To: Design
Subject: Kick-off, remote control humanoid toy

Sales wants a programmable remote control humanoid toy for children of six and over, to sit below the servo robots that most families find too dear. We plan 100,000 a year. It may cost 11 euros ex works, without remote and darts.

What it must do:
- Travel forwards, backwards and round corners at 0.15 m/s or more on hard indoor floors, with legs that visibly step. It must stay upright on a 5 degree slope.
- Raise each arm forwards under power from hanging to at least 120 degrees within 2 s, and hold it there without drawing current. Children will force the arms; the drives must survive that.
- Let a child pose the arms sideways and at the elbow. They stay where they are put.
- Fire five darts, one at a time, from one forearm. The other arm ends in a lit hand that opens and closes by hand.
- Speak, play music, and repeat a stored string of moves.

Limits:
- Height 340 to 430 mm; depth 140 mm at most when it stands straight with the arms hanging; mass 1 kg at most.
- One 3.7 V rechargeable lithium cell, 5 W in normal play, 20 minutes of play.
- EN 71-1 and EN 62115. The cell is reached only with a tool, and the cover's screws stay in the cover. Dart energy is 0.08 J at most, and the launcher must not cock on a plain stick.

What it must fit:
- Our suction dart: about 1 g, shank 4 mm, with a neck 2.4 mm across behind an end collar 2 mm long.
- Our infrared remote, unchanged.
- Our 5 V charging lead, with a 3.5 x 1.35 mm barrel plug.

Processes and suppliers are open. Please come back with a layout and a verdict on every line above.

**Design reasoning**

**What the loads are**

I work with a mass of 850 g, so 8.3 N on the floor. A 5 degree slope asks for 8.3 × sin 5° = 0.7 N of pull. The heavier arm is the one with the launcher: about 120 g, centred some 90 mm from the shoulder, so 0.11 N m when level. The worst loads come from the child, who twists arms and blocks wheels.

**Walking without walking motors**

True walking needs driven hips, knees and ankles. At the 1 kg limit, a knee bent by 30 degrees under an 87 mm thigh carries 9.8 × 0.087 × 0.5 = 0.43 N m. Six such servos don't fit an 11 euro robot. I put driven wheels in the feet and let the legs swing passively.

Each leg hangs on a 5 mm hip shaft and swings 8 degrees each way. A link inside it, on pins 18 mm behind the leg's own, makes a parallelogram with it, so the sole stays level; otherwise the 120 mm foot would tip off its wheels. A rocker in the pelvis makes the legs swing opposite ways, so the body can't fall forwards on both at once. At full stride the feet stand 2 × 151 × sin 8° = 42 mm apart.

Two springs centre the rocker. Each has a rate of 79,000 × 0.9⁴ / (8 × 5.1³ × 6) = 8.1 N/mm. At full stride the pair gives about 0.17 N m at the hips. The 520 g above the hips needs 5.1 × 0.151 × sin 8° = 0.11 N m to be lifted out of the stride, so the springs can bring the legs back while the wheels roll. One foot pulls 2.5 N, or 0.38 N m over the 151 mm leg, which is enough to swing them. Pulsing the feet in turn gives the step, and driving them unequally steers.

**Fitting a drive into a foot**

A size 130 brushed motor gives about 1 mN m at 9,500 rpm. Laid flat it is 15.1 mm high, so it fits level with the axle of a 28 mm wheel. A worm would lock the wheels when a child pushes the robot. I use a 10-tooth pinion on a 24-tooth crown gear, then three 36:12 steps: 2.4 × 27 = 65 to 1. At 800 deg/s the robot does 14 × 13.96 = 195 mm/s. The rated 0.035 N m a foot gives 2.5 N.

The foot stands on two tyres and a toe roller. A heel roller, 0.3 mm off the floor, catches it when it leans back and leaves the weight on the tyres.

**Arms that hold, and give way**

A spur train would let the arm sink without current, and 600 to 1 takes six steps of 3. A single-start worm on an 18-tooth wheel should hold the arm, and does much of the reduction at once: 18 × 3 × 3 × 44/12 = 594 to 1. That gives 90 deg/s and about 0.2 N m, against the 0.11 N m needed.

A worm that holds can't be turned backwards, so a forced arm would strip teeth. The output gear therefore drives the shoulder stub through eight greased face teeth, held by a spring with 17 N fitted and 20 N on the crests. I aim for slip at 0.33 N m. That puts 0.33 / 0.011 = 30 N on the last 12-tooth pinion, about 40 MPa over its 4.6 mm of contact, under the 65 MPa or so at which acetal yields. Its fatigue under repeated slips has still to be worked out. The plain wedge sum is lower: 20 N × 6 mm × tan 54° = 0.17 N m, with 48 degrees of flank and 6 of friction. Friction decides, so this must be measured before the spring is fixed. The lift's end stops lie on the arm's side of the clutch.

Sideways spread (52.5 degrees) and elbow (45 degrees) are set by hand. Front and back shells close over a ribbed barrel like a fork. Acetal rings click on fluted posts every 7.5 degrees, two in a shoulder and one in an elbow. I estimate 0.12 N m a ring, to be tested.

**Five darts, one motor**

A single barrel with a magazine needs a feed and a cocking drive. Five tubes in a ring, cocked by the child who pushes the darts in, need only a release. A barb drops into the dart's neck and holds its collar 0.7 mm deep. A cam draws the barbs back by 1 mm, one every 72 degrees, through 18 × 3 × 32/12 = 144 to 1. A leaf switch stops it between darts.

The barb holds the dart and not the plunger, whose nose is thinner than the neck, so a plain stick is never held cocked. Each spring has 0.44 N/mm and is squeezed from 4.3 to 11.8 mm: ½ × 0.44 × (11.8² − 4.3²) = 27 mJ.

**Materials and moulds**

At 100,000 a year every plastic piece that we make is injection moulded.
- Shells are ABS, 1.6 to 1.8 mm thick, because it takes both paint and cement; polypropylene takes neither well. They part front from back, left from right in the legs, and top from bottom in the feet, so bosses and pivots draw with the mould.
- Where two shells share several screws, one nest locates, the next is a slot, and the rest have 0.4 mm more play, since two mouldings shrink unlike.
- Lenses and hand are tinted polycarbonate, which is clear and tough.
- Gears, wheels, detents and rocker are acetal, which runs on steel pins without bearings. Motor pinions are nylon and tyres TPE.
- Cost asks for few different gears: one 36/12 double gear serves in nine places.

Springs are coiled from steel wire, and the three circuit boards are FR4. Motors, worms, pins, screws, cell, speaker, switches and connectors are bought.

**Power, sound and wires**

A 0.6 Ah cell holds 2.2 Wh, which is 27 minutes at 5 W. Two foot motors at about 0.5 A each take 3.7 W of that; sound and control take the rest. Each motor has its own bridge and a resettable fuse that holds 0.5 A and opens on the 1.1 A of a stall. A 7 A fuse guards the cell. There are no encoders: the controller times each move, which saves sensors and wires.

Wires can't pass the shoulder, because the clutch screw fills the stub's tail. A 3.5 mm cable loops outside from torso to forearm, with a grooved bush at each end. Foot wires run down inside the legs, and head wires pass through the 15.6 mm bore of the neck.

**Building and opening it**

Gear cases, launcher and feet are built first. Knee, hip and foot are laid into the outer leg shells, which are then closed. The legs join on the hip shaft and go into the pelvis. Board, legs, arms and head are laid into the torso's back, the leads are plugged in, and the chest closes with four screws. The cell goes in last, under a door whose two waisted screws are kept by washers. For service the same four screws open the torso.

**Check against the brief**

- Height 385 mm, depth 120 mm standing straight: met. At full stride the depth is 162 mm.
- Mass: 850 g estimated; a tenth more would still pass. Weigh the first shots.
- Speed: 0.195 m/s calculated with both feet driven, forwards or backwards. Stepping costs speed: if each foot pauses half the time, 0.1 m/s is left, and 0.15 allows pauses of under a quarter. To be tested. The sole clears the floor by only 2.5 mm, so carpet will stop it.
- Stepping, cornering, and standing on 5 degrees: to be tested.
- Arm lift: 140 degrees, and 120 in 1.3 s, met by calculation. Holding without current is to be tested: the worm's lead angle, 4.8 degrees, is only a little below the friction angle of greased plastic. If the arm sinks, a thicker worm must lower the lead angle.
- Forced arms: to be tested. Clutch slip should lie between 0.17 and 0.33 N m.
- Posed arms: to be tested. Nothing stops a child from setting a forearm where the lift drives it into the thigh; the clutch then slips. This stays open until the elbow's stops or the forearm's shape keep it clear.
- Five darts at 0.027 J, and no cocking on a plain stick: met by calculation; the standard's tests remain.
- Our dart: the shank fits the 4.2 mm bores. The tubes stand 2 × 7.5 × sin 36° = 8.8 mm apart, so wider suction cups would collide. I need the cup's diameter from Sales; a larger one needs a wider ring of tubes.
- Lit hand that opens by hand: met, with 82 degrees of thumb travel.
- Speech, music and remote: provided for, to be tested. Stored moves are timed, so they drift as the cell runs down; the controller must correct its times for the cell's voltage.
- 3.7 V: met. 20 minutes at 5 W: met by calculation at 27. Whether normal play averages 5 W has to be measured. With all five motors loaded they draw 5 × 0.5 A × 3.7 V = 9.3 W, for short spells only.
- Charging lead: fits. The charger circuit isn't in the model yet; at 0.26 A a full charge would take over two hours.
- Cell behind a tool-opened door with captive screws: met. Other clauses of the two standards: to be tested.
- 100,000 a year: suits moulding throughout.
- 11 euros: not costed; parts, moulding and assembly must be priced before release. Passive legs, bare motors, timed moves and the shared gear serve it.

design.py (build123d, millimetres) builds the pieces and their assembly, and ends with product, the parts list, where each made piece names the folder of its shop programs. Its other words: bodies: what moves as one, the first standing still; joins: how the copies of a body hold; joints: a tree, each at 0 in the pose drawn; stops: copies that meet at the end of a range; loops: pins that close a linkage; couples: gears, screws, belts and cables; rolls: how it runs on the floor; springs: their two ends; cables: drawn only; order: each copy with the way it comes from, and how far; show: about six seconds of the product at work; along: threaded on before the wire is fixed; bends: pressed aside as the other moves; yearly: how many are made in a year; spec: the ratings, loads, sizes and flows of such a product; drives: what moves each axis; tools: tool points with their payload. Part 1 of 4:

FILE: design.py
"""Le Neng K2: a remote control humanoid toy with wheeled feet, two driven arms and a dart launcher."""

import math
from bisect import bisect
from functools import cache
from itertools import accumulate

from build123d import *


# Shells that part front from back are drawn with x to the side, y up and z forward.
# Leg shells part left from right: x back, y up, z outward. +x is the robot's left.

# Skeleton
SHOULDER_X, SHOULDER_Z = 79, 288.5
UPPER_ARM = 61  # shoulder to elbow
HEAD_Y, HEAD_Z = 3, 347.5
HIP_X, LEG_X = 35, 37.5  # the shins stand a little wider than the thighs
HIP_Z, KNEE_Z, ANKLE_Z = 211, 124, 60
LIFT, SPREAD, BEND, TURN, STRIDE, PINCH = 140, 52.5, 45, 45, 8, (-45, 37)  # ranges: shoulder twice, elbow, neck, hip, thumb
LIFTED, SPREAD_OUT = (0, 3), (7.5, 0)

# Mouldings
WALL, CASE_WALL = 1.6, 1.2
CASE_FILLET, SHELL_FILLET = 0.6, 0.9  # inside corners, half a wall
DRAFT, RIB_DRAFT, SHUT_DRAFT = 1, 0.75, 3.5  # the last on a tall edge where the mould's halves shut
PLAY = 0.1  # a side, where a piece is trapped
TRIM, BOND = 1.2, 0.1  # thickness of trim, and the gap for its cement
SKIN, SEAM = 0.4, 0.6  # depth of a sunk panel or line, and width of a line
PEG = 2.6

# Thread-forming screws: size, length, head diameter and height
SCREW, LONG_SCREW, SMALL_SCREW = (2.6, 8, 4.9, 2.16), (2.6, 16, 4.9, 2.16), (2.2, 6.5, 4.2, 1.83)
PILOT, PILOT_DEEP, BOSS, CLEAR = 2.15, 7.5, 5.2, 2.8  # pilots at their mouths
WELL, TUBE, WELL_FLOOR, NEST = 5.3, 7.4, 2, 0.8
PATTERN_PLAY = 0.4  # more room at all screws of a pattern but the one that locates, since two mouldings shrink unlike between them
SMALL_PILOT, SMALL_DEEP, SMALL_BOSS, SMALL_CLEAR = 1.8, 6, 4.6, 2.4

# Head, about its centre
HEAD_R, HEAD_SET = 35.6, 0.6  # each half is a ball whose centre lies so far beyond the seam
HEAD_HALF, CHIN = 31.5, 31.8  # flats for the ears and over the collar
ROOF = [(-45, 5, 0), (-6, 27.8, 20), (0, 28, 0), (8, 27.7, 26), (45, 8, 0), (45, -45, 0), (-45, -45, 0)]  # the slopes under the crest, from the side
VISOR = [(0, 6.8), (7, 7.5), (14, 8.2), (19.4, 5.9), (21.3, 0.8), (19.4, -4.7), (14, -7.1), (7, -5.9), (0, -5)]
MOUTH = [(0, -16.1), (3.4, -15.8), (6, -16.8), (5.7, -19.5), (2.9, -22), (0, -22.7)]
EAR_R, EAR_HIGH, EAR_HOLE = 16, 9, 26
CREST_AXIS, CREST_R, CREST_EDGE, CREST_LEAN = (-1, -0.5), 37.3, (27, 29), 11
CREST_PLAN = [(0, -37), (11.5, -34.8), (21.5, -27), (27.3, -13), (27.8, 4), (24.5, 19), (13, 30), (0, 32.5)]
RIDGE_PLAN = [(7, -26), (14, -9), (14, 5), (9, 19)]
RIDGE_SIDE = [(-30, 10, 0), (-30, 32.5, 0), (-10, 37.6, 55), (8, 37.9, 18), (24, 25, 0), (24, 10, 0)]
BRIM = 0.7, 3.6  # the lip round the crest: how proud and how high
CREST_PEGS, CREST_SEAT = [(-9.5, 0), (9.5, 0)], 27.9
CHIN_TAB = [(-11, 0, 0), (11, 0, 0), (10.7, 19, 4), (-10.7, 19, 4)]
HEAD_SCREWS, HEAD_MEET = [(-22, 14), (22, 14), (-17, -21), (17, -21)], 9
NECK_D, NECK_BORE, NECK_FLANGE, NECK_LUG = 22, 15.6, 26, (4, 16, 2)  # the lug's half width, reach and chamfer
ORING, ORING_Z = (19, 2), SHOULDER_Z + 19.4
SPEAKER_D, SPEAKER_H, SPEAKER_RIM, SPEAKER_Y, SPEAKER_SEAT = 36, 5.5, 1.2, -3, -22
GRILLE_D = 3
SPEAKER_SCREWS = [(-19.3, SPEAKER_Y), (19.3, SPEAKER_Y)]
BOARD_T, BOARD_R = 1.6, 2
HEAD_BOARD, HEAD_BOARD_Z, HEAD_BOARD_HOLES = (36, 26), 17, [(-12, -11), (12, -11)]
HEAD_BOARD_Y = -2.5

# Torso, about the shoulder axis. Rows: height, left and right edge, depth behind and before the seam, fullness
TORSO = ((25, -52.5, 52.5, 38, 31, 3.6), (-5, -54, 54, 40, 36.5, 3.6), (-20, -54, 54, 40, 38, 3.4), (-87, -51.5, 51.5, 40, 38.5, 3))
BACK = tuple((*row[:5], 5.5) for row in TORSO)  # the back is squarer
TORSO_ENDS, TORSO_WALL = ((15, "flat"), (52, "round")), 1.8
WAIST, SHIELD_DEPTH = -56.5, 20.5  # below the waist only the shield goes on
COLLAR = [(0, -11.5), (8.5, -9), (16, -0.8), (22.3, 12), (25.8, 23), (26.3, 31), (15, 36), (0, 37)]
COLLAR_SINK, COLLAR_SET = 0.8, (0, -0.3, -2)  # its bed lies deepest in front
COLLAR_BEVEL, COLLAR_SLOPE = [(0, 0), (8.5, 2.6), (16, 11.1), (22, 24.5), (16, 35), (0, 38)], (37.6, 16)  # from the collar's point, on the chest's height and slope there
STRAP = [(29, 30, 0), (28.5, 22, 20), (24.5, 10, 1), (28, 9, 2), (35, 20, 20), (36, 30, 0)]
BACK_STRAP = [STRAP[0], (28.5, 21.5, 1), (35, 21.5, 1), STRAP[-1]]
BUTTON_Y, BUTTON_D, BEZEL_D, DISH_D = -35.5, 11, 21, 29
BEZEL_SEAT, BEZEL_TOP = 33, 39.5
BUTTON_BOARD, BUTTON_BOARD_Z, BUTTON_BOARD_HOLES = (35.6, 26), 25.4, [(-14.8, 0), (14.8, 0)]
TACT_W, TACT_H, TACT_BODY, TACT_TRAVEL, BUTTON_PLAY = 6, 5, 3.5, 0.25, 0.3
CABLE_Y, CABLE_X, CABLE_D, WIRE_D = -44, 54, 3.5, 1
BUSH_D, BUSH_FLANGE, BUSH_START, BUSH_WAIST, BUSH_END = 5.5, 7.5, 1.2, (2.2, 5), 6.5
TORSO_SCREWS = [(-42, -34, 17), (42, -34, 17), (-26, 17.5, 17), (26, 17.5, 17)]
PACK, PACK_DEEP = (-34, 34, -47, 12), 42.5  # the flat pad on the back
BAY, BAY_DEEP, DOOR = (-25.5, 13.5, -36, 4), 9.5, (-27.5, 15.5, -44, 10.5)
DOOR_T, DOOR_SCREWS = 1.5, [(-6, -39.8), (-6, 7.7)]
CAPTIVE, KEEPER = (10, 5.7, 1.5), (4, 1.7, 0.5)  # a door screw's length, its waist's length and diameter; the washer that keeps it in the door
CELL, CELL_X, CELL_PAD = (25, 37, 7), -12.5, (32, 20, 1.5)  # the foam is squeezed by a third, and gives as the cell swells
COUPLER, COUPLER_PITCH, COUPLER_NOSE, COUPLER_AT = (10.2, 13.7, 5.2), 5, (6, 6.4), (7.9, -15)  # XT30 pair beside the cell: socket, pins, the plug's nose and grip
JACK, JACK_D, JACK_FLATS, JACK_LONG, JACK_TAGS = (25, -20), 8, 7.3, 12, (2.6, 5)
MAIN_BOARD, MAIN_BOARD_Y, MAIN_BOARD_Z = (35, 56), -17, -25.6
MAIN_BOARD_HOLES = [(x, y) for x in (-14, 14) for y in (-24.5, 24.5)]
# JST PH sockets on the main board: ways, x, y, turn. The head's has an empty fifth way, so that it and the button's can't be swapped
SOCKETS = {"launcher": (4, 14, 15.3, 90), "left arm": (2, 14, 5.8, 90), "charge": (2, 14, -1.7, 90), "left foot": (2, 14, -9.2, 90),
           "button": (4, -14, 15.3, 270), "right arm": (2, -14, 5.8, 270), "claw": (2, -14, -1.7, 270), "right foot": (2, -14, -9.2, 270), "speaker": (2, -14, -16.7, 270),
           "head": (5, 1, 24, 0)}
WAYS = {2: "Two-way", 4: "Four-way", 5: "Five-way"}
PH_PITCH, PH_HIGH = 2, 8
HEAD_PADS, BUTTON_PADS = [(x, -10) for x in (-3, -1, 1, 3)], [(-14.8, y) for y in (5, 7, 9, 11)]  # holes for their leads
CELL_PADS, CELL_WIRE_D = [(1.7, -17), (6.5, -17)], 1.6  # on the main board, for the 22 AWG tail to the cell's socket

# Gears, all module 0.5 at 20 degrees
MODULE, SHIFT, BACKLASH = 0.5, 0.3, 0.06
PINION_T, WHEEL_T, WORM_WHEEL_T, OUTPUT_T, CAM_GEAR_T, CROWN_T, MOTOR_T = 12, 36, 18, 44, 32, 24, 10
WHEEL_W, PINION_W = 2.5, 6
GATE_R, GEAR_SINK, AXLE_GEAR_SINK, CROWN_SINK = 3.6, 0.6, 1, 0.4  # these gears are gated in a ring pocket beside the hub, where the vestige can't rub
GEAR_PIN, GEAR_BORE, PIN_SEAT, TIGHT_BORE = (2, 20), 2.2, 2.05, 1.95
WORM_D, WORM_LONG, WORM_START, PINION_START = 6, 10, 3, 4  # pitch diameter; starts are along the motor's shaft
STAGE = MODULE * (PINION_T + WHEEL_T) / 2
WORM_STAGE = (WORM_D + MODULE * WORM_WHEEL_T) / 2
MOTOR_D, MOTOR_FLATS, MOTOR_LONG, MOTOR_CAP, MOTOR_BOSS, MOTOR_SHAFT, MOTOR_TABS = 20.1, 15.1, 25, 5, (6.1, 1.6), (2, 9), (6.6, 3)  # size 130
MOTOR_ROOM, ROOM_CORNER = MOTOR_FLATS / 2 + PLAY, 1

# Shoulder gear case: origin on the stub's axis in the motor's plane
CASE_X, CASE_DEEP, CASE_NOSE, CASE_NOSE_D = 29, 15.6, 27, 16.4
CASE_PINS = [(0, -MODULE * (PINION_T + OUTPUT_T) / 2), (STAGE, -MODULE * (PINION_T + OUTPUT_T) / 2)]
CASE_PIN_Z, CASE_MOTOR = -4.2, (-WORM_STAGE, -25)
CASE_PLAN = [(-12.2, 12.2, 11), (-12.2, -23.8, ROOM_CORNER), (22.2, -23.8, 9), (22.2, -6, 8), (10, 12.2, 11)]
CASE_SCREWS, CASE_PEGS, CASE_PEG = [(17, 9), (-16.2, -18), (6.4, -27.6)], [(0, 0), (0, -44)], 4
CASE_GEAR_Z = (2, 5.2)  # where the two middle gears begin
OUTPUT_Z, OUTPUT_W = 9, 4.6
STUB_D, STUB_TAIL, STUB_FLATS, STUB_END, STUB_CORE, STUB_FLANGE = 13, 6, 8, -2.5, (8.4, 4.6), (19.6, 15.4)  # it bears a push on the arm against its stops
LIFT_LUG, LIFT_LUG_R, LIFT_LUG_END = 180 - LIFT, 9.7, 19.8  # the lug's angle leaves the lift free in a half-round pocket
CUP_D, CUP_SEAT, CUP_FLOOR, CUP_END = 9, -1, 1.2, -6
CLUTCH_TEETH, CLUTCH_HIGH, CLUTCH_WIDE, CLUTCH_R = 8, 0.9, 1.6, (4.5, 7.6)
CLUTCH_SPRING = {"wire": 0.8, "outer": 8, "active_coils": 3.5, "free_length": 15.5, "fitted_length": OUTPUT_Z - CUP_SEAT}

# Arm joints. A barrel has its neck along x, its axis along y, and parts along z
BARREL_R, BARREL_ROOT, BARREL_HALF = 17.3, 15, 16.1
BARREL_RIBS, RIB_PITCH = 7, 4.9
BARREL_NECK, BARREL_NECK_HALF = [(6, 13.7), (18, 13), (22, 10.5)], 15.3
BARREL_PANEL = (8.5, 20.8, -13.4, 13.4)  # sunk in each side of the neck
BARREL_SCREW, KEY_END = 11.5, 7.5
FORK = 16.5  # inner faces of a limb's fork
POST_D, POST_END, POST_LEAD, PIVOT_MEET = 16, 9.5, (1.5, 0.7), 18  # the lead-in's length and depth
FLUTES, FLUTE_DEEP, STOP_NOTCH, STOP_R = 48, 0.4, 42, 12.8
DETENT, DETENT_Z, DETENT_EAR, DETENT_PRELOAD = (17.3, 20.4, 4.3), 9.8, (12, 13, 2.6, 4.6), 0.15  # two rings in a shoulder and one in an elbow, of 0.12 N m each
SHOULDER_DOMES = {1: (17.8, 13.5, FORK), -1: (17.8, 9.5, 23)}  # in front and behind: radius, height, rim; the rear ones stand off their barrels
ELBOW_DOMES = {1: (16.7, 12, FORK), -1: (16.7, 8, 18.5)}
THROAT, THROAT_TOP, THROAT_KNEE = [(-13.2, -8, 0), (-12.6, -20, 9), (-6, -27, 6), (6, -27, 6), (12.6, -20, 9), (13.2, -8, 0)], 19.8, -17  # where a dome flows into its limb
SHOULDER_CAP = [(0, -13), (5, -11.5), (9, -6), (12.5, 2), (17, 6.5), (24, 11), (19, 24), (0, 28)]
CAP_PEGS = [(-8.5, 8.5), (8.5, 8.5)]

# Arms, about their upper pivots
UPPER = ((-14, -15.5, 15.5, 19.3, 19.3, 4.5), (-26, -15, 15, 19, 19, 4.5), (-38.7, -14, 14, 18, 18, 4.5))
UPPER_ENDS, UPPER_SCREW = ((2, "flat"), (2, "flat")), (0, -27.5, 8)
CHEVRON = [(0, -35), (8.5, -30), (8.5, -27.3), (0, -31.5)]
SLEEVE = [(0, -33.2), (8, -28.9), (11.5, -24), (30, -24), (30, 0)]  # above this line the arm is slimmer
LAUNCHER = ((-18, -22, 21.5, 21.5, 20.8, 3.6), (-28, -24.5, 24, 24, 22.6, 3.7), (-52, -24.5, 24, 24, 22.6, 3.6), (-68, -23.5, 23.3, 22.8, 21.7, 3.2),
            (-76, -22, 22, 21, 20.6, 2.7), (-82.8, -20, 20, 20, 20, 2.4))
LAUNCHER_CUFF = -72.5  # below this it is slimmer
WELL_MOUTH = (4, 9)  # width and depth of the gap where a screw's well opens through the flank, which would else end in a feather
LAUNCHER_ENDS, LAUNCHER_SCREWS = ((4, "flat"), (1.7, "flat")), [(-19, -70, -NEST), (19, -70, -NEST)]
LAUNCHER_PANEL = [(-22, -67, 5), (20, -67, 5), (20, -26, 6), (-22, -26, 6)]
LAUNCHER_BUMP = [(-18, -76, 0), (-28.5, -69, 3), (-29.5, -48, 3), (-18, -41, 0)]
LAUNCHER_RIDGE = [(18, -76, 0), (26, -71, 2), (26, -56, 6), (27, -50, 6), (27, -31, 4), (17, -24, 0)]
LAUNCHER_CABLE, SIDE_LENS = (31.5, -41), (26, -64, 9, 7)
FOREARM = ((-14.5, -15, 16, 19.3, 19.3, 3.3), (-24, -15.7, 17, 19, 19, 3), (-36, -16, 18, 18.5, 18.5, 2.8), (-50, -14.5, 18, 17, 17, 2.7), (-68, -9.5, 16.5, 14.5, 14.5, 2.6))
FOREARM_ENDS, FOREARM_SCREWS, FOREARM_CABLE = ((2, "flat"), None), [(3, -30.5, 9), (3, -42, 8)], (-18.8, -39)
WRIST, WRIST_TILT, WRIST_NECK, GUARD_ROOM = (3, -54), 24, (8, 8), 3.2
GUARD = [(-24, -19.5, 0), (-13, -21, 6), (-10, -24.5, 4), (4, -25.5, 10), (13, -29, 7), (12, -44.3, 6), (-24, -60, 0)]
GUARD_OVAL = [(0, -22.5), (5, -27), (7.2, -37.5), (5, -48), (0, -52.5)]  # from the side, round the cable
FINGERS = [(-11.5, -0.2, 0), (-14, -16, 14), (-9, -29, 8), (3.5, -29, 2), (3.5, -25, 1.5), (-3.5, -22.5, 3), (-5, -14, 4), (1, -9, 3), (11.5, -8, 1), (11.5, -0.2, 0)]
PALM = [(-10, -1.8, 0), (-12.3, -16, 12), (-7.9, -27.4, 6), (-0.5, -27.4, 0.7), (-0.5, -25.4, 0.7), (-4.9, -23.7, 4), (-6.7, -13, 5), (0.5, -7.4, 3), (10, -6.5, 0), (10, -1.8, 0)]
HAND = ((1, -16, 17, 12, 12, 3), (-14, -16, 17, 12, 12, 3), (-24, -15.5, 16, 10.5, 10.5, 3), (-31, -14, 14, 7.5, 7.5, 3))
THUMB_AT, THUMB_HALF = (5.5, -5.3), 5.5
THUMB_PIN, THUMB_RING, THUMB_SQUEEZE = (3, 18), (3, 1), 0.25
THUMB = [(-2.9, 2.9, 2.8), (-2.9, -3, 2), (1.6, -8, 4), (2, -15, 1.3), (5.2, -15, 1.3), (6, -6, 8), (2.9, -1, 3), (2.9, 2.9, 2.8)]
LAMP_X = -3

# Launcher: heights from the elbow
MUZZLE_D, MUZZLE_TOP, MUZZLE_END = 32, -79.4, -92
DARTS, TUBE_R, TUBE_TOP, TUBE_END, TUBE_D, TUBE_BORE = 5, 7.5, -60.3, -97.5, 8.4, 6.4
VALLEY = 1  # radius between the tubes, at their roots
TUBE_ANGLES = [18 + 360 * k / DARTS for k in range(DARTS)]
DART_D, DART_COLLAR, DART_NECK = 4, 2, 2.4  # a dart's tail: shank, length of its end collar, and the neck that a barb drops into
PLUNGER_Z, PLUNGER_FLANGE, STROKE, BREECH_T = -75.2, 1.2, 8, 1.4
CATCH_Z, CATCH_TIP, BARB = -88.9, -55.6, (TUBE_R + DART_NECK / 2 + PLAY, PLUNGER_Z - 0.8)  # a barb holds the collar 0.7 deep, against the spring
PLUNGER_NOSE = PLUNGER_Z + STROKE - 0.5 - DART_COLLAR - BARB[1]  # a dart latches 0.5 before its plunger bottoms
STAYS, BREECH_PEGS = [TUBE_ANGLES[k] + 180 / DARTS for k in (0, 2, 3)], [TUBE_ANGLES[k] + 180 / DARTS for k in (1, 4)]  # in the valleys between the tubes
DART_SPRING = {"wire": 0.4, "outer": 4.4, "active_coils": 9, "free_length": 18, "fitted_length": TUBE_TOP - PLUNGER_Z - PLUNGER_FLANGE}
GUN_Z, GUN_DEEP, GUN_MOTOR = -34, 18.2, (-6.5, -3)
GUN_PINS, GUN_PIN_Z = [(-13.5, GUN_MOTOR[1] + WORM_STAGE), (-3.14, 10.55)], (-13.5, -18.4)
GUN_PLAN = [(-19.9, -13.2, 6), (18.7, -13.2, 1), (18.7, 8, 3), (5, 20.4, 9), (-11.5, 20.4, 9), (-19.9, 10, 3)]
GUN_HUMP = [(-19.9, -6.9, 1), (-6.9, -6.9, 2), (-6.9, -13.2, 1), (18.7, -13.2, 1), (18.7, 7.2, 1), (-7, 7.2, 2), (-9, 10, 1), (-18.5, 10, 1), (-19.9, 8, 1)]
GUN_SCREWS, GUN_GEAR_Z, CAM_GEAR_Z, CAM_Z = [(-14, -11.2), (10.8, 12)], -8, (-11.5, -15), (-19.8, -22.8)
CAM_R, CAM_LOBE, CAM_SQUARE, CAM_SHAFT = 10.5, 16.1, 4.4, 6.4  # the lobe draws a barb back by 1
CAM_PILOT = (2 * (CAM_R - WALL) - PLAY, 3.1, 1.1, 0.4)  # the breech plate's ring in the cam's skirt: diameter, height, wall and lead-in
CAM_DISC, CAM_HIGH, CAM_NOTCH = (16.3, 1.4), 4.4, (15, -24, 0)  # the index disc over the lobe; its notches' radius, start and end
LOBE = [(10, -62, 0), (13.3, -81, 10), (CAM_LOBE, -97, 2), (CAM_LOBE, -104, 1), (10, -106, 0)]  # radius, angle, corner; the long ramp leads
SWITCH_ANGLE, SWITCH_R, SWITCH_PAD = -34, 19.5, 1.8

# Leg and link make a parallelogram, and the body's weight falls between them.
PIVOT_Y, LINK_Y, LINK_RISE = -7, 11, 3  # the hip and ankle axes; the link's pins behind and above them
LINK_SPAN = LINK_Y - PIVOT_Y
PIN_WAY = [LINK_SPAN * math.sin(math.radians(a)) + LINK_RISE * math.cos(math.radians(a)) for a in (-STRIDE, STRIDE)]  # a link pin's heights at the ends of the stride
HIP_SHAFT, HIP_PIN, ANKLE_PIN = (5, 96), (4, 84), (3, 39)
RUN, SNUG = 0.1, 0.05  # on the diameter, where a pin turns and where it only locates
LINK_BAR, LINK_W, LINK_FLANGE, LINK_WEB, LINK_EYE = (6.4, 11.8), 8, 1.4, 1.8, 1.7  # the bar's front and back, and the wall of an eye

# Pelvis and hips, about the hip axis, where their halves part
PELVIS_HALF, PELVIS_TOP = 19.5, 25.5
PELVIS_DEEP, PELVIS_RAKE = {1: 11, -1: 23}, 1.5  # in front and behind, where its underside rises clear of the thighs
PELVIS = [(-PELVIS_HALF, -8, 2), (0, -14.5, 40), (PELVIS_HALF, -8, 2), (PELVIS_HALF, PELVIS_TOP, 0), (-PELVIS_HALF, PELVIS_TOP, 0)]
PELVIS_SCREWS = [(0, -7, 2), (-9, 21.5, 2), (9, 21.5, 2)]
TRUNNION, TRUNNION_FLANGE, SHAFT_JAW, HIP_BEARING = 9, 12.6, (10.2, 12.6), (7.4, 9.2)
ROCKER_Y, ROCKER_T, ROCKER_ARM, ROCKER_PIN, ROCKER_SPRING_X = 13.5, 3.6, 15.5, 4, 10
KNOB, ROCKER_HALF = 7, 7.1
ROCKER_SPRING = {"wire": 0.9, "outer": 6, "active_coils": 6, "free_length": 16.2, "fitted_length": PELVIS_DEEP[-1] - WALL - ROCKER_HALF}  # the pair lifts the body out of a stride
HIP_IN = PELVIS_HALF + 0.6 - HIP_X
# Drum, bevel, step and plate. Rows: depth from the leg's middle, outer edge, top, bottom, lower corner
HIP = [(12, 15.3, 16.5, -10.7, 4.8), (14.3, 12.2, 13.4, -10.3, 3), (15.5, 12, 13.2, -10.2, 2.9), (15.7, 10.4, 11.8, -9.8, 2), (17, 9.3, 10.8, -7.5, 1.5)]
HIP_ROOM = [(11.3, 13.7, 14.9, -9.1, 4.2), (13.2, 10.9, 12.1, -8.6, 2.6), (15.4, 8.6, 10.1, -7, 1.5)]
HIP_PEGS, LEG_NECK, NECK_END, NECK_PEG_Y, LEDGE = [(-9.4, 11), (-2, 13.1)], (10, 14), -27, -22, (2.5, 1.5, 1.4)  # a ledge's reach at the sides and ends, and its thickness

# Legs, about the hip. Rows: height, front and back edge, half width twice, fullness
THIGH = ((-11, -20, 19, 21, 21, 2.8), (-23, -21.5, 19.5, 22.5, 22.5, 2.6), (-37, -21.5, 19.5, 22.8, 22.8, 2.6), (-53, -19, 18.5, 21.4, 21.4, 2.8), (-69.5, -16.5, 17, 19.2, 19.2, 3.2))
THIGH_ENDS = (2, "flat"), (2, "flat")
THIGH_PLATE = [(0, -48.8), (6, -46.8), (12, -38.5), (16.3, -27.5), (18.4, -17), (17.5, -13.5), (11.5, -15), (5, -13.6), (0, -13.1)]
THIGH_PAD = [(1, -18), (9, -22), (12, -34), (8, -48), (1, -55), (-6, -47), (-9.5, -33), (-7, -22)]
THIGH_CUFF, PLATE_PEGS = -63.5, (-23, -40)
THIGH_SCREWS, SHIN_SCREWS = [(1.5, -34.5, 11), (1.5, -60, 9)], [(1.5, -118.5, 9), (1.5, -135.5, 10)]
SHIN = ((-72, -13, 17.5, 20, 20, 3.6), (-78, -17.3, 18.5, 21.7, 21.7, 3.6), (-89, -20.3, 19.5, 22.8, 22.8, 3.6), (-105, -19, 17.5, 21, 21, 3.3), (-120, -17.5, 16, 19.3, 19.3, 3.2),
        (-135, -18.8, 18.5, 20.5, 20.5, 3.6), (-148, -20.8, 22, 22.5, 22.5, 4.2), (-172, -20.8, 23.5, 23.3, 23.3, 4.2))
SHIN_TOP = [(-30, -74.5, 0), (-12, -74.5, 2), (-10.5, -81, 0.6), (-4, -75.5, 9), (10, -75.5, 10), (16.5, -86, 5), (30, -90, 0), (30, -60, 0), (-30, -60, 0)]
SHIN_FOOT = [(30, -143, 0), (18.7, -146, 1.5), (18, -163, 11), (2, -167.5, 12), (-8.5, -159.5, 12), (-15.5, -146, 1), (-30, -146, 0), (-30, -180, 0), (30, -180, 0)]
SHIN_PANEL = [(0, -129), (6, -127.5), (10, -118), (13.5, -100), (16.5, -84), (15, -70), (0, -66)]
SHIN_ARCH = [(0, -133.5), (8, -135.5), (14.5, -141), (17, -150), (9, -156), (0, -157)]
KNEE_LINE = -93.5
KNEE_R, KNEE_ROOT, KNEE_HALF, KNEE_RIBS, KNEE_FRONT = 16, 13.5, 14.5, (-7.5, -2.5, 2.5, 7.5), 7
KNEE_PEGS, LEG_PEG, KNEE_DOWELS, TONGUE, TONGUE_HOLE = (-9, 7), 4, [(-10.9, -1), (10.9, -1)], 7, 7.95

# Foot, about the leg's middle on the floor: x outward, y back
FOOT_PLAN = [(-28.5, 49.3, 10), (-29, -50, 16), (-5, -69.7, 36), (27, -71.2, 46), (54, -48, 14), (55, 42.3, 5), (46, 49.3, 5)]
FOOT_DOME = ((54, -37, 62, 0, 13.5, 2), (40, -36, 61, 0, 22, 2), (21, -35, 60, 0, 31, 2), (-6, -35, 60, 0, 35, 2), (-25, -35, 60, 0, 32.5, 2),
             (-44, -35, 60, 0, 26, 2), (-60, -39, 63, 0, 18, 2), (-75, -45, 69, 0, 10.5, 2))
FOOT_LOW, FOOT_WALL, FOOT_EDGE, TERRACE, DECK = 2.5, 1.7, 2, (-14, 15.5), 30
VAMP = [(-24.6, 60, 0), (-24.6, -27, 5), (-4, -33, 30), (29, -33, 30), (48.5, -24, 9), (48.5, 60, 0)]  # sunk inside the toe cap and its side bands
TOE_CAP, TOE_CREASES, TOE_HOLE = 0.7, [(-6, -12), (11, 11), (27, 33)], (-21, 6.5, 5)  # a crease's x at the vamp and at the toe
CREASE = (-30, -61, 1.3, 0.6)  # where it starts and ends, and its half widths there
PLINTHS = [(24, -20, 28, 35), (21.5, -15, 25, 41)]  # half width, front, back, top
ARCH, ARCH_TAB = (-7, 18, 20), (8, 16.5, 36.2)  # x, z, radius; the tab beside it, from, to and top
PLINTH_NOTCH, PLINTH_SEAM, BUTTRESS = (18.2, -10.5, 38.4), 6, (1.2, -3, 13, 52.5)  # a front corner's notch; a pad on the tower's side: how proud, front, back, top
ANKLE_HALF, ANKLE_SIDE, ANKLE_FRONT, ANKLE_BACK, ANKLE_TOP = 17, 2.4, -12, 17, 69
ANKLE_R, ANKLE_CHEEK, ANKLE_RIBS = 17.5, 15.5, (-10.4, -5.2, 0, 5.2, 10.4)
ANKLE_SCREWS = [(-17.3, -6), (17.3, -6), (-14, 20.7), (14, 20.7)]
SOLE_GATE = (10, -8)  # on the underside, clear of the floor
SOLE_SCREWS, SOLE_MEET = [(-16, -42), (-17, 38), (41, -40), (42, 36)], 7
TYRE_D, TYRE_BORE, TYRE_W, RIM = 28, 23, 5, 1.2
AXLE_Y, AXLE_LONG, DRIVE_X, DRIVE_FACE = 8, 36, 10, 13.2
AXLE_FLAT, KNURL, AXLE_GEAR_W = 0.7, (16, 2.04, 1.86), 3.8  # the flats from the axle's middle; the knurl's teeth, crest and root
DRIVE_ROOM, WHEEL_V = (-5, 12.4), (-7.2, 14.6)  # along the axle from the motor's axis
CROWN_BACK, DRIVE_GEAR_V, AXLE_GEAR_V = -4.7, (-1.6, 3.6), 7.1
DRIVE_SCREWS = [(DRIVE_X - 13.6, -24), (DRIVE_X + 13.6, -24), (DRIVE_X + 3.7, AXLE_Y + 13.5)]
ROLLER_D, ROLLER_W, ROLLER_PIN, HEEL_LIFT = 10, 6, 14, 0.3  # the heel roller stands clear, so that the weight stays on the tyres
ROLLERS = [(12, -59, ROLLER_D / 2), (12, 40.5, ROLLER_D / 2 + HEEL_LIFT)]  # the front one peeps out under the toe


# ---------------------------------------------------------------- Features

SUB, CUT_TO = Mode.SUBTRACT, Mode.INTERSECT


def lean(length, draft):
    return abs(length) * math.tan(math.radians(draft))


def polar(r, angle):
    return r * math.cos(math.radians(angle)), r * math.sin(math.radians(angle))


def both(half):
    """A whole outline from its right half."""
    return [*half, *((-p[0], *p[1:]) for p in half[::-1] if p[0])]


def outline(points, z=0, inset=0, smooth=False):
    """A closed wire through corners (x, y, radius), or a smooth one, moved in by inset."""
    spots = [Vector(p[0], p[1], z) for p in points]
    turn = math.copysign(1, sum(a.cross(b).Z for a, b in zip(spots, spots[1:] + spots[:1])))
    corners = []
    for k, p in enumerate(points):
        a, b = (spots[k] - spots[k - 1]).normalized(), (spots[(k + 1) % len(spots)] - spots[k]).normalized()
        spot = spots[k] + Vector(0, 0, turn).cross(a + b) * (inset / ((a + b).length if smooth else 1 + a.dot(b)))
        r = max(p[2] - inset * turn * math.copysign(1, a.cross(b).Z), 0.1) if len(p) > 2 and p[2] else 0
        reach = r * math.tan(math.radians(a.get_angle(b) / 2))
        corners.append((spot - a * reach, spot + (b - a).normalized() * (math.hypot(r, reach) - r), spot + b * reach) if r else (spot,))
    if smooth:
        steps = accumulate((b - a).length ** 0.7 for a, b in zip(spots, spots[1:] + spots[:1]))
        return Wire([Edge.make_spline([c[0] for c in corners], periodic=True, parameters=[0, *steps])])
    edges = []
    for here, after in zip(corners, corners[1:] + corners[:1]):
        edges += [Edge.make_three_point_arc(*here)] if len(here) == 3 else []
        edges.append(Edge.make_line(here[-1], after[0]))
    return Wire(edges)


def prism(points, z0, z1, draft=DRAFT, inset=0, smooth=False):
    """An outline drawn from z0 to z1. It narrows on the way by its draft, or widens if that is negative."""
    return Solid.make_loft([outline(points, z0, inset, smooth), outline(points, z1, inset + lean(z1 - z0, draft), smooth)], ruled=True)


def tiers(*levels):
    """Straight flanks from one outline to the next, each (points, z) or (points, z, inset)."""
    return Solid.make_loft([outline(*level) for level in levels], ruled=True)


def oblong(x0, x1, y0, y1, r=0):
    return [(x0, y0, r), (x1, y0, r), (x1, y1, r), (x0, y1, r)]


def slab(x0, x1, y0, y1, z0, z1, draft=DRAFT, r=0, inset=0):
    return prism(oblong(x0, x1, y0, y1, r), z0, z1, draft, inset)


def eased(solid, way, r):
    """With the edges of its top (1) or bottom (-1) face rounded."""
    return solid.fillet(r, solid.faces().sort_by(Axis.Z)[::way][-1].edges())


def tub(points, z0, z1, inset=0):
    """A room of a gear case, rounded at its floor z1; a negative inset gives its outside, with that much more radius."""
    return eased(prism(points, z0, z1, RIB_DRAFT, inset), 1 if z1 > z0 else -1, CASE_FILLET - inset)


def rod(d, z0, z1, at=(0, 0), draft=RIB_DRAFT):
    """A round boss or pin, d across at z0."""
    start = Plane((*at, z0), x_dir=(0.8, 0.6, 0), z_dir=(0, 0, z1 - z0))
    return Solid.make_cone(d / 2, d / 2 - lean(z1 - z0, draft), abs(z1 - z0), start) if draft else Solid.make_cylinder(d / 2, abs(z1 - z0), start)


def shaft(d, a, b):
    """A cylinder between two points."""
    return Solid.make_cylinder(d / 2, (Vector(b) - Vector(a)).length, Plane(a, z_dir=Vector(b) - Vector(a)))


def turned(profile, angle=360):
    """A profile of (radius, z, corner radius) turned about z."""
    return Solid.revolve(Plane.XZ * Face(outline(profile)), angle, Axis.Z)


def ball(r, at=(0, 0, 0)):
    return Pos(*at) * Rot(0, 0, -90) * Solid.make_sphere(r)


def dome(r, high, base, inset=0, side=1, past=1):
    """A cushion dome on a short drafted rim; a hollow (inset) runs out past its base."""
    r, top, rim, edge = r - inset, base + high - inset, base + 2, 0.55 * high - inset
    with BuildPart() as cushion:
        with BuildSketch(Plane.XZ):
            with BuildLine():
                low = base - (past if inset > 0 else 0)
                Polyline((0, side * top), (0, side * low), (r + lean(low - rim, 2), side * low), (r, side * rim))
                Bezier((r, side * rim), (r - lean(edge, 2), side * (rim + edge)), (0.52 * r, side * top), (0, side * top))
            make_face()
        revolve(axis=Axis.Z)
    return Rot(0, 0, 90) * cushion.part.solid()


# ---------------------------------------------------------------- Sculpted bodies


def hull_section(y, x0, x1, back, front, n, side, past, slope, fall):
    """The outline across a limb at height y. n is 2 for an ellipse and 6 for nearly a square; both halves lean in from the seam, and fall drafts an end."""
    x, half, base, edges = (x0 + x1) / 2, (x1 - x0) / 2, -side * past, []
    for way, depth in ((1, front), (-1, back)):
        if side == -way:
            edges.append(Edge.make_line((x1, y, base), (x0, y, base)))
            continue
        high = way * depth - base
        tilt = min(slope * abs(high), 0.6 * half)
        turns = [k * math.pi / 240 for k in range(241)]
        rise = [math.sin(t) ** (2 / n) if 0 < k < 240 else 0 for k, t in enumerate(turns)]
        fine = [(x + (half - tilt * r) * math.copysign(abs(math.cos(t)) ** (2 / n), math.cos(t)), y, base + high * r) for t, r in zip(turns, rise)]
        run = [0, *accumulate(map(math.dist, fine, fine[1:]))]
        spots = [(bisect(run, s := run[-1] * k / 14) - 1, s) for k in range(1, 14)]
        points = [fine[0], *(tuple(a + (b - a) * (s - run[i]) / (run[i + 1] - run[i]) for a, b in zip(fine[i], fine[i + 1])) for i, s in spots), fine[-1]]
        ends = [Vector(-tilt, 0, sign * high).normalized() * (run[-1] / 14) for sign in (1, -1)]
        edges.append(Edge.make_spline([Vector(p) for p in points], ends, parameters=list(range(15)), scale=False))
    return Wire(edges).rotate(Axis((0, y, 0), (1, 0, 0)), side * fall)


def closed_end(row, depth, how):
    """Rows that close an end over depth: "flat" with an edge of that radius, or "round" as seen from the front."""
    y, x0, x1, back, front, n = row
    x, rows = (x0 + x1) / 2, []
    for f in (0.12, 0.2, 0.3, 0.4, 0.5, 0.6, 0.7, 0.8, 0.87, 0.93, 0.97, 1):
        wide, deep, edge = (1, 1, abs(depth) * (1 - f)) if how == "flat" else (f, 1 - 0.53 * (1 - f), 0)
        rows.append((y + depth * (1 - math.sqrt(1 - f * f)), x + (x0 - x) * wide + edge, x + (x1 - x) * wide - edge, back * deep - edge, front * deep - edge, n))
    return rows


def evened(rows, count):
    """Rows at even steps, on curves that pass through the given ones without overshooting."""
    steps = [math.hypot(b[0] - a[0], max(abs(v - u) for u, v in zip(a[1:5], b[1:5]))) for a, b in zip(rows, rows[1:])]
    rates = [[(v - u) / h for u, v in zip(a, b)] for a, b, h in zip(rows, rows[1:], steps)]
    slopes = [rates[0], *([2 * p * q / (p + q) if p * q > 0 else 0 for p, q in zip(a, b)] for a, b in zip(rates, rates[1:])), rates[-1]]
    out = []
    for i in range(count):
        s, k = i * sum(steps) / (count - 1), 0
        while k < len(steps) - 1 and s > steps[k]:
            s, k = s - steps[k], k + 1
        t, h = s / steps[k], steps[k]
        out.append([(1 + 2 * t) * (1 - t) ** 2 * a + t * (1 - t) ** 2 * h * p + t * t * (3 - 2 * t) * b + t * t * (t - 1) * h * q
                    for a, b, p, q in zip(rows[k], rows[k + 1], slopes[k], slopes[k + 1])])
    return out


@cache
def hull(rows, side, inset=0, ends=(None, None)):
    """A smooth half body (side 1 or -1; 0 is the whole) lofted down through rows. An inset one runs out past the seam and past open ends."""
    def slope(among, k, i):
        a, b = among[max(k - 1, 0)], among[min(k + 1, len(among) - 1)]
        return (b[i] - a[i]) / (b[0] - a[0])

    rows = [(r[0], *(r[i] + inset * math.hypot(1, slope(rows, k, i)) * (1 if i == 1 else -1) for i in range(1, 5)), r[5]) for k, r in enumerate(rows)]
    for way, end in zip((-1, 1), ends):
        first, *rest = rows[::-way]
        first = (first[0] + way * (inset if end else -0.5 * (inset > 0)), *first[1:])
        rows = ((closed_end(first, way * max(end[0] - inset, 1), end[1]) if end else [first]) + rest)[::-way]
    rows = evened(rows, 30 if any(ends) else 14)
    steep = [min(math.hypot(1, max(abs(slope(rows, k, 1)), abs(slope(rows, k, 2)))), 4) for k in range(len(rows))]
    top, low = (RIB_DRAFT if end and end[1] == "flat" else 0 for end in ends)
    falls = [top - (top + low) * (rows[0][0] - r[0]) / (rows[0][0] - rows[-1][0]) for r in rows]
    body = Solid.make_loft([hull_section(*r, side, 0.5, lean(s, 1.5), fall) for r, s, fall in zip(rows, steep, falls)])
    return body & half(side) if side and inset <= 0 else body


# ---------------------------------------------------------------- Features of shells; these work on the part being built

FAR = 60  # beyond any shell
FROM_AHEAD = Plane((0, 0, 0), x_dir=(0, 0, 1), z_dir=(-1, 0, 0))  # the front view, in a leg shell's own axes; a side view in an arm's


def hollow(rooms, fittings, side):
    """Cores a half shell out and leaves its bosses and ribs standing, also where they reach past the seam."""
    for room in rooms:
        near = [f for f in fittings if f.bounding_box(optimal=False).overlaps(room.bounding_box(optimal=False))]
        add(room.cut(*near) if near else room, mode=SUB)
    past = slab(-200, 200, -200, 200, 0, -side * FAR, 0)
    proud = [f & past for f in fittings if min(side * v.Z for v in f.vertices()) < -0.01]
    if proud:
        add(proud)


def screw_posts(spots, side):
    """Screws go in from -z: through a tube in that half, which nests over a boss in the other at (x, y, z)."""
    return [rod(BOSS, z, FAR, (x, y), -RIB_DRAFT) if side > 0 else rod(TUBE, z + NEST, -FAR, (x, y), -RIB_DRAFT) for x, y, z in spots]


def nest(play, along=None):
    """A tube's socket for its boss; a slot if it has a direction."""
    if along is None:
        return rod(WELL + play, 0, 1, draft=0)
    with BuildPart() as slot:
        with BuildSketch():
            SlotOverall(WELL + play, WELL, math.degrees(math.atan2(along[1], along[0])))
        extrude(amount=1)
    return slot.part


def screw_holes(spots, side, on_pivot=False):
    """The first nest locates, unless a limb's pivot does; the next is a slot that points at it, and the others are free."""
    datum = (0, 0) if on_pivot else spots[0]
    for n, (x, y, z) in enumerate(spots, on_pivot):
        if side > 0:
            yield rod(PILOT, z - 1, z + PILOT_DEEP, (x, y))
        else:
            play = PATTERN_PLAY * (n > 0)
            socket = Pos(x, y, z) * nest(play, (x - datum[0], y - datum[1]) if n == 1 else None)
            yield rod(WELL, z - WELL_FLOOR, -FAR, (x, y), -RIB_DRAFT) + rod(CLEAR + play, z + 0.1, z - 3, (x, y), 0) + socket


def drill(*holes):
    add([h for group in holes for h in ([group] if isinstance(group, (Solid, Compound)) else group)], mode=SUB)


def rib(x0, x1, y0, y1, side, tip=0):
    """A rib that runs from its tip, near the seam, into the shell."""
    return slab(min(x0, x1), max(x0, x1), y0, y1, side * tip, side * FAR, -RIB_DRAFT)


def notch(x0, x1, y0, y1, side, deep, draft=RIB_DRAFT):
    """A window that opens from the seam. More draft widens its mouth."""
    return slab(x0, x1, y0, y1, -side * 0.5, side * deep, draft, inset=lean(deep + 0.5, RIB_DRAFT) - lean(deep + 0.5, draft))


def half(side):
    return slab(-200, 200, -200, 200, 0, side * FAR, 0)


def mirrored(part, plane):
    with BuildPart() as other_hand:
        add(part.mirror(plane))
    return other_hand.part


# ---------------------------------------------------------------- Head


def head_ball(side, inset=0):
    return ball(HEAD_R - inset, (0, 0, -side * HEAD_SET))


def roof(inset=0):
    return Plane.YZ * prism(ROOF, -FAR, FAR, 0, inset)


def head_body(side, inset=0):
    flats = slab(-HEAD_HALF, HEAD_HALF, -CHIN, FAR, -side * 0.5 * (inset > 0), side * FAR, RIB_DRAFT, inset=inset)
    return head_ball(side, inset) & flats & Rot(-90, 0, 0) * roof(inset)


def neck(side):
    """Half of the spigot that turns in the torso, with its O-ring groove and flange."""
    top, ring, r = SHOULDER_Z + TORSO[0][0] - HEAD_Z + 0.5, ORING_Z - HEAD_Z, NECK_D / 2
    wall = [(NECK_BORE / 2, -CHIN + 1), (r + 1.5, -CHIN + 1), (r + 1.5, top), (r, top - 0.1), (r, ring + 1.5), (ORING[0] / 2, ring + 1.3), (ORING[0] / 2, ring - 1.3),
            (r, ring - 1.5), (NECK_FLANGE / 2, ring - 1.7), (NECK_FLANGE / 2, ring - 3), (NECK_BORE / 2, ring - 3.3)]
    return (Rot(-90, 0, 0) * turned(wall)) & half(side)


def head_half(side, fittings):
    posts = [(x, y, HEAD_MEET) for x, y in HEAD_SCREWS]
    add(head_body(side))
    if side > 0:
        add(Plane.XZ * prism(CHIN_TAB, 26, CHIN + 3, 0) & slab(-FAR, FAR, -CHIN - 1.7, 0, 0, FAR, RIB_DRAFT))
    hollow([head_body(side, WALL)], [*screw_posts(posts, side), *fittings], side)
    add(neck(side))
    drill(screw_holes(posts, side), shaft(EAR_HOLE, (-FAR, 0, 0), (-HEAD_HALF + 3, 0, 0)), shaft(EAR_HOLE, (FAR, 0, 0), (HEAD_HALF - 3, 0, 0)),
          shaft(NECK_BORE + 0.4, (0, -CHIN - 2, 0), (0, -CHIN + 4, 0)), [shaft(PEG + 2 * PLAY, (x, CREST_SEAT - 3, 0), (x, FAR, 0)) for x, _ in CREST_PEGS])


def window(points, inset=0):
    return prism(both(points), 15, 40, RIB_DRAFT, inset - 0.15, smooth=True)

def make_face_shell():
    (w, reach, c), ring = NECK_LUG, ORING_Z - HEAD_Z
    with BuildPart() as face:
        head_half(1, [rod(SMALL_BOSS, HEAD_BOARD_Z + BOARD_T, FAR, at, -RIB_DRAFT) for at in HEAD_BOARD_HOLES])
        add(slab(-w, w, ring - 4.6, ring - 1.8, w, reach, RIB_DRAFT) & Plane.XZ * prism(both([(w + 1, 0), (w + 1, reach - c - 1), (w - c - 1, reach + 1)]), 0, FAR, 0))  # stop lug
        drill(shaft(NECK_BORE + 0.4, (0, ring - 5, 0), (0, ring - 1.7, 0)))
        drill(window(VISOR), window(MOUTH), [rod(SMALL_PILOT, HEAD_BOARD_Z, HEAD_BOARD_Z + BOARD_T + SMALL_DEEP, at) for at in HEAD_BOARD_HOLES])
    return face.part


def grille_hole(x, y):
    """It steps in the middle of the wall, where the pins of the mould's two halves meet; the inner one is wider, for their mismatch."""
    waist = HEAD_SET - math.sqrt((HEAD_R - WALL / 2) ** 2 - x ** 2 - y ** 2 - (GRILLE_D / 2) ** 2)
    return rod(GRILLE_D, waist, waist - 2 * WALL, (x, y), 0) + rod(GRILLE_D + PLAY, waist, waist + 2 * WALL, (x, y), 0)


def make_skull():
    at, rim = (0, SPEAKER_Y), SPEAKER_SEAT + SPEAKER_RIM
    seat = rod(SPEAKER_D + 2.6, rim, -FAR, at, -RIB_DRAFT) - rod(SPEAKER_D + 0.2, rim + 1, SPEAKER_SEAT, at, 0) - rod(SPEAKER_D - 2.4, rim, -FAR, at)
    bosses = [rod(SMALL_BOSS, rim, -FAR, s, -RIB_DRAFT) - rod(SPEAKER_D + 0.2, rim + 1, SPEAKER_SEAT, at, 0) for s in SPEAKER_SCREWS]
    grille = [(0, 0), *(polar(r, 360 * k / n) for r, n in ((4.4, 6), (8.8, 12), (13.2, 18)) for k in range(n))]
    with BuildPart() as skull:
        head_half(-1, [seat.fuse(*bosses)])
        drill([rod(SMALL_PILOT, rim + 1, rim - 7, s) for s in SPEAKER_SCREWS], [grille_hole(x, y + SPEAKER_Y) for x, y in grille])
    return skull.part


def lens(points):
    """Flush in its window, with a flange behind the face."""
    with BuildPart() as part:
        add((head_ball(1) - head_ball(1, WALL + BOND + 1)) & window(points, PLAY))
        add((head_ball(1, WALL + BOND) - head_ball(1, WALL + BOND + 1)) & window(points, -1))
    return part.part


def make_visor():
    return lens(VISOR)


def make_mouth():
    return lens(MOUTH)


def make_ear():
    with BuildPart() as ear:
        r, crown = EAR_HOLE / 2 - PLAY, EAR_HIGH - 1
        add(turned([(0, crown), (7, crown, 15.5), (EAR_R - 0.1, 1.2), (EAR_R, 0), (r, 0), (r - 0.05, -2), (r - 1.3, -2), (r - 1.4, 1.6), (6.5, crown - WALL, 12), (0, crown - WALL)]))
        ridge = prism([(0, -13.5), (2.6, -7), (3.4, 0), (2.6, 7), (0, 13.5), (-2.6, 7), (-3.4, 0), (-2.6, -7)], 1, 12, 3, smooth=True)
        add(turned([(0, EAR_HIGH), (7.3, EAR_HIGH, 16), (EAR_R, 1.8), (EAR_R - 1, 1), (6.7, crown - 0.6, 14), (0, crown - 0.6)]) & ridge)  # the upright ridge
    return ear.part


def crest_body(inset=0):
    """A spindle about the line of the ears, cut to the crest's plan, with the ridge on top. z is up."""
    x, r = CREST_EDGE
    with BuildPart() as spindle:
        with BuildSketch():
            with BuildLine():
                ThreePointArc((-x, inset - r), (0, inset - CREST_R), (x, inset - r))
                Polyline((x, inset - r), (x, 0), (-x, 0), (-x, inset - r))
            make_face()
        revolve(axis=Axis.X)
    cap = (Pos(0, *CREST_AXIS) * spindle.part) & prism(both(CREST_PLAN), 7, 40, CREST_LEAN, inset, smooth=True)
    return cap + (prism(both(RIDGE_PLAN), 22, 40, 5, inset) & Plane.YZ * prism(RIDGE_SIDE, -20, 20, 0, inset))


def make_crest():
    with BuildPart() as crest:
        add(crest_body())
        add(crest_body(-BRIM[0]) & roof(-BRIM[1]))
        add(crest_body(WALL), mode=SUB)
        add(roof(-BOND / 2), mode=SUB)
        for at in CREST_PEGS:
            add([rod(4, CREST_SEAT + 0.4, 36.7, at, -RIB_DRAFT), rod(PEG, CREST_SEAT + 1, CREST_SEAT - 2, at, 0)])
    return crest.part


# ---------------------------------------------------------------- Torso


def torso_body(side, inset=0):
    return hull(TORSO if side > 0 else BACK, side, inset, TORSO_ENDS)


def collar_bed(inset=0):
    return Pos(*COLLAR_SET) * torso_body(1, COLLAR_SINK + inset)


def hip_room(inset=0):
    """What is open below the waist, behind the shield."""
    return Plane.YZ * prism([(WAIST, -5, 0), (WAIST - 0.25, SHIELD_DEPTH, 6), (-100, SHIELD_DEPTH, 0), (-100, -5, 0)], -FAR - 10, FAR + 10, 0, inset)


def cable_boss(x, y, side, root=6.2):
    """Half of the boss where a cable leaves along x."""
    way = math.copysign(1, x)
    return (Plane((x, y, 0), z_dir=(way, 0, 0)) * turned([(0, -6), (root, -6), (5, 0, 1.2), (0, 0)])) & half(side)


def cable_seat(x, y):
    """Grooves for the bush's two flanges, with a rib between them for its waist."""
    way, (near, far) = math.copysign(1, x), BUSH_WAIST
    flange, waist, cable = (d / 2 + PLAY for d in (BUSH_FLANGE, BUSH_D, CABLE_D))
    return Plane((x, y, 0), z_dir=(way, 0, 0)) * turned([(0, -7), (flange, -7), (flange, PLAY - far), (waist, 2 * PLAY - far), (waist, -near - 2 * PLAY), (flange, -near - PLAY),
                                                        (flange, PLAY - BUSH_START), (cable, 2 * PLAY - BUSH_START), (cable, 1), (0, 1)])


def torso_fittings(side):
    ring, lid = ORING_Z - SHOULDER_Z, CASE_X - MOTOR_ROOM - CASE_WALL - 0.3
    cradles = [rib(s * (lid - 1.3), s * lid, y - 4.3, y + 4.3, side) for s in (-1, 1) for _, y in CASE_PEGS]
    return [*screw_posts(TORSO_SCREWS, side), rib(-18, 18, ring - 1.25, ring + 1.25, side), *cradles]


def neck_seat(side):
    r = NECK_D / 2 + 2 * PLAY
    seat = shaft(2 * r, (0, 17, -HEAD_Y), (0, 30, -HEAD_Y))
    return seat if side > 0 else seat + notch(-r - 0.05, r + 0.05, 17, 30, side, HEAD_Y)


def torso_holes(side):
    drill(screw_holes(TORSO_SCREWS, side), neck_seat(side),
          notch(-PELVIS_HALF - 0.3, PELVIS_HALF + 0.3, WAIST - 2, WAIST + 3, side, PELVIS_DEEP[side] - side * PIVOT_Y + PLAY, RIB_DRAFT if side > 0 else SHUT_DRAFT),
          [shaft(CASE_PEG + 2 * PLAY, (s * 16, y, 0), (s * 22, y, 0)) for s in (-1, 1) for _, y in CASE_PEGS],
          [shaft(CASE_NOSE_D + 3 * PLAY, (s * 48, 0, 0), (s * FAR, 0, 0)) for s in (-1, 1)], [cable_seat(s * CABLE_X, CABLE_Y) for s in (-1, 1)])


def make_chest():
    at, ring = (0, BUTTON_Y), ORING_Z - SHOULDER_Z
    board = [(x, y + BUTTON_Y) for x, y in BUTTON_BOARD_HOLES]
    stop = NECK_LUG[1] * math.sin(math.radians(TURN)) + (NECK_LUG[0] - NECK_LUG[2]) * math.cos(math.radians(TURN))
    fittings = [*torso_fittings(1), rib(-FAR, FAR, WAIST - 0.3, WAIST + WALL, 1), rod(BEZEL_D + 2.6, BEZEL_SEAT, 40, at, -35),
                *(rib(s * (stop + 0.05), s * (stop + 2.4), ring - 4.8, ring, 1, 6.5 - HEAD_Y) for s in (-1, 1)), *(rod(SMALL_BOSS, BUTTON_BOARD_Z + BOARD_T, FAR, b, -RIB_DRAFT) for b in board)]
    bevel = Pos(*COLLAR[0], COLLAR_SLOPE[0]) * Rot(-COLLAR_SLOPE[1], 0, 0) * tiers((both(COLLAR_BEVEL), -4, 3, True), (both(COLLAR_BEVEL), 1.5, -5.2, True))
    fittings.append(prism(both(COLLAR), 0, FAR, -RIB_DRAFT, -2.4, smooth=True) - collar_bed(WALL))
    with BuildPart() as chest:
        add([torso_body(1), *(cable_boss(s * CABLE_X, CABLE_Y, 1) for s in (-1, 1))])
        add([torso_body(1, -0.9) & prism([(s * x, y, r) for x, y, r in STRAP], 0, FAR, RIB_DRAFT) for s in (-1, 1)])
        drill(prism(both(COLLAR), -1, FAR, -RIB_DRAFT, smooth=True) + bevel - collar_bed())
        hollow([torso_body(1, TORSO_WALL)], fittings, 1)
        add(hip_room(), mode=SUB)
        torso_holes(1)
        dish = turned([(0, 30), (BEZEL_D / 2 + PLAY, 30), (BEZEL_D / 2 + PLAY, BEZEL_SEAT + 1.5), (DISH_D / 2 - 2, 37.4, 4), (DISH_D / 2 + 3, 39.3), (0, 39.3)])
        drill(Pos(*at) * dish, [rod(SMALL_PILOT, BUTTON_BOARD_Z, BUTTON_BOARD_Z + BOARD_T + SMALL_DEEP, b) for b in board])
    return chest.part


def back_body(inset=0):
    below = slab(-80, 80, -120, WAIST + min(inset, WALL), 1, -FAR, -RIB_DRAFT)
    body, pack = torso_body(-1, inset) - below, slab(*PACK, -28, inset - PACK_DEEP, 8, 6, inset - 1.5)
    if inset:  # the room is rounded along the waist and in the pack
        body, pack = body.fillet(SHELL_FILLET, body.faces().sort_by(Axis.Y)[0].edges().sort_by(Axis.Z)[:-1]), eased(pack, -1, SHELL_FILLET)
    return body + pack


def make_back():
    board = [(x, y + MAIN_BOARD_Y) for x, y in MAIN_BOARD_HOLES]
    floor, top, (x, y), (long, waist, _) = BAY_DEEP - PACK_DEEP, DOOR_T + 1.5 - PACK_DEEP, COUPLER_AT, CAPTIVE
    ledges = [*(slab(CELL_X + a - 0.7, CELL_X + a + 0.7, BAY[2] + CELL[1] + 1, BAY[3] + 2, top, floor + 1, -DRAFT) for a in (-9, 9)),
              slab(CELL_X + CELL[0] / 2 + 0.8, x - COUPLER[0] / 2 - 0.5, y - 10, y + 6, top, floor + 1, -DRAFT),  # between cell and socket
              *(slab(x - COUPLER[0] / 2 - 1, BAY[1] + 2, y - b - 1.2, y - b, floor - CELL[2] + COUPLER[2], floor + 1, -DRAFT) for b in (-3, 8))]  # under the socket
    fittings = [*torso_fittings(-1), slab(*BAY, floor + WALL, -FAR, -DRAFT, 1, -WALL), slab(*DOOR, DOOR_T + 1.3 - PACK_DEEP, -FAR, -DRAFT, 3, -1.2),
                *(rod(SMALL_BOSS, MAIN_BOARD_Z, -FAR, b, -RIB_DRAFT) for b in board), *(rod(SMALL_BOSS + 1, long + 2 - PACK_DEEP, -FAR, d, -RIB_DRAFT) for d in DOOR_SCREWS)]
    with BuildPart() as back:
        add([back_body(), *(cable_boss(s * CABLE_X, CABLE_Y, -1) for s in (-1, 1))])
        add([torso_body(-1, -0.9) & prism([(s * a, b, r) for a, b, r in BACK_STRAP], 0, -FAR, RIB_DRAFT) for s in (-1, 1)])
        hollow([back_body(TORSO_WALL)], fittings, -1)
        torso_holes(-1)
        drill(eased(slab(*BAY, floor, -FAR, -DRAFT, 1), 1, SHELL_FILLET) - ledges + slab(*DOOR, DOOR_T - PACK_DEEP, -FAR, -DRAFT, 3),
              slab(x - COUPLER[0] / 2 - 1.5, BAY[1] - 0.4, BAY[2] + 0.4, BAY[2] + COUPLER[2] + 1.4, floor + 3, floor - 1, 0, 1),  # the socket comes through here
              rod(JACK_D + 2 * PLAY, -36, -FAR, JACK, 0) & slab(JACK[0] - JACK_FLATS / 2 - PLAY, JACK[0] + JACK_FLATS / 2 + PLAY, -FAR, FAR, 0, -FAR, 0))
        drill([rod(SMALL_PILOT, MAIN_BOARD_Z + 1, MAIN_BOARD_Z - SMALL_DEEP, b) for b in board])
        for d, end in ((KEEPER[0] + 0.4, DOOR_T + KEEPER[2] + PLAY), (SMALL_CLEAR + 0.3, waist)):  # room for a door screw's washer and waist
            drill([rod(d, -PACK_DEEP, end - PACK_DEEP, at) for at in DOOR_SCREWS])
        drill([rod(SMALL_PILOT, waist - 1 - PACK_DEEP, long + 0.7 - PACK_DEEP, at) for at in DOOR_SCREWS])
    return back.part


def make_collar():
    with BuildPart() as collar:
        add(collar_bed(-BOND - TRIM) & prism(both(COLLAR), 0, FAR, RIB_DRAFT, 0.1, smooth=True))
        drill(Pos(0, BOND / 2, BOND / 2) * collar_bed(), shaft(NECK_D + 3.6, (0, 17, -HEAD_Y), (0, 30, -HEAD_Y)))
    return collar.part


def make_bezel():
    r, low = BEZEL_D / 2, BUTTON_BOARD_Z + BOARD_T
    with BuildPart() as bezel:
        add(turned([(r + 0.1, low), (r + 1.4, low), (r + 1.5, BEZEL_SEAT), (r, BEZEL_SEAT), (r - 0.2, BEZEL_TOP - 1, 4), (BUTTON_D / 2 + 0.2, BEZEL_TOP),
                    (BUTTON_D / 2 + 0.2, BEZEL_TOP - 2.5), (r - 3, BEZEL_TOP - 2.5), (r - 1.7, BEZEL_TOP - 5), (r - 1.4, BEZEL_SEAT - 1.4), (r, BEZEL_SEAT - 1.6)]))
    return bezel.part


def make_button():
    r, ledge, low = BUTTON_D / 2, BEZEL_TOP - 2.5 - BUTTON_PLAY, BUTTON_BOARD_Z + BOARD_T + TACT_H
    with BuildPart() as button:
        add(turned([(0, low), (1.3, low), (1.4, BEZEL_TOP - 0.6), (r - 1.4, BEZEL_TOP - 0.8), (r - 1.2, ledge - 1.1), (r + 1.2, ledge - 1.1), (r + 1.2, ledge), (r, ledge),
                    (r - 0.1, BEZEL_TOP + 0.7, 0.8), (0, BEZEL_TOP + 1)]))
    return button.part


def make_door():
    with BuildPart() as door:
        add(slab(*DOOR, 0, -DOOR_T, 0, 3, 2 * PLAY))
        drill([rod(SMALL_CLEAR, 1, -3, d, 0) for d in DOOR_SCREWS])
    return door.part


def bare_board(size, holes, y=0):
    with BuildPart() as board:
        with BuildSketch():
            RectangleRounded(*size, BOARD_R)
            with Locations(*[(a, b - y) for a, b in holes]):
                Circle(SMALL_CLEAR / 2, mode=SUB)
        extrude(amount=BOARD_T)
    return board.part


def make_main_board():
    return bare_board(MAIN_BOARD, MAIN_BOARD_HOLES)


def make_head_board():
    return bare_board(HEAD_BOARD, HEAD_BOARD_HOLES, HEAD_BOARD_Y)


def make_button_board():
    return bare_board(BUTTON_BOARD, BUTTON_BOARD_HOLES)
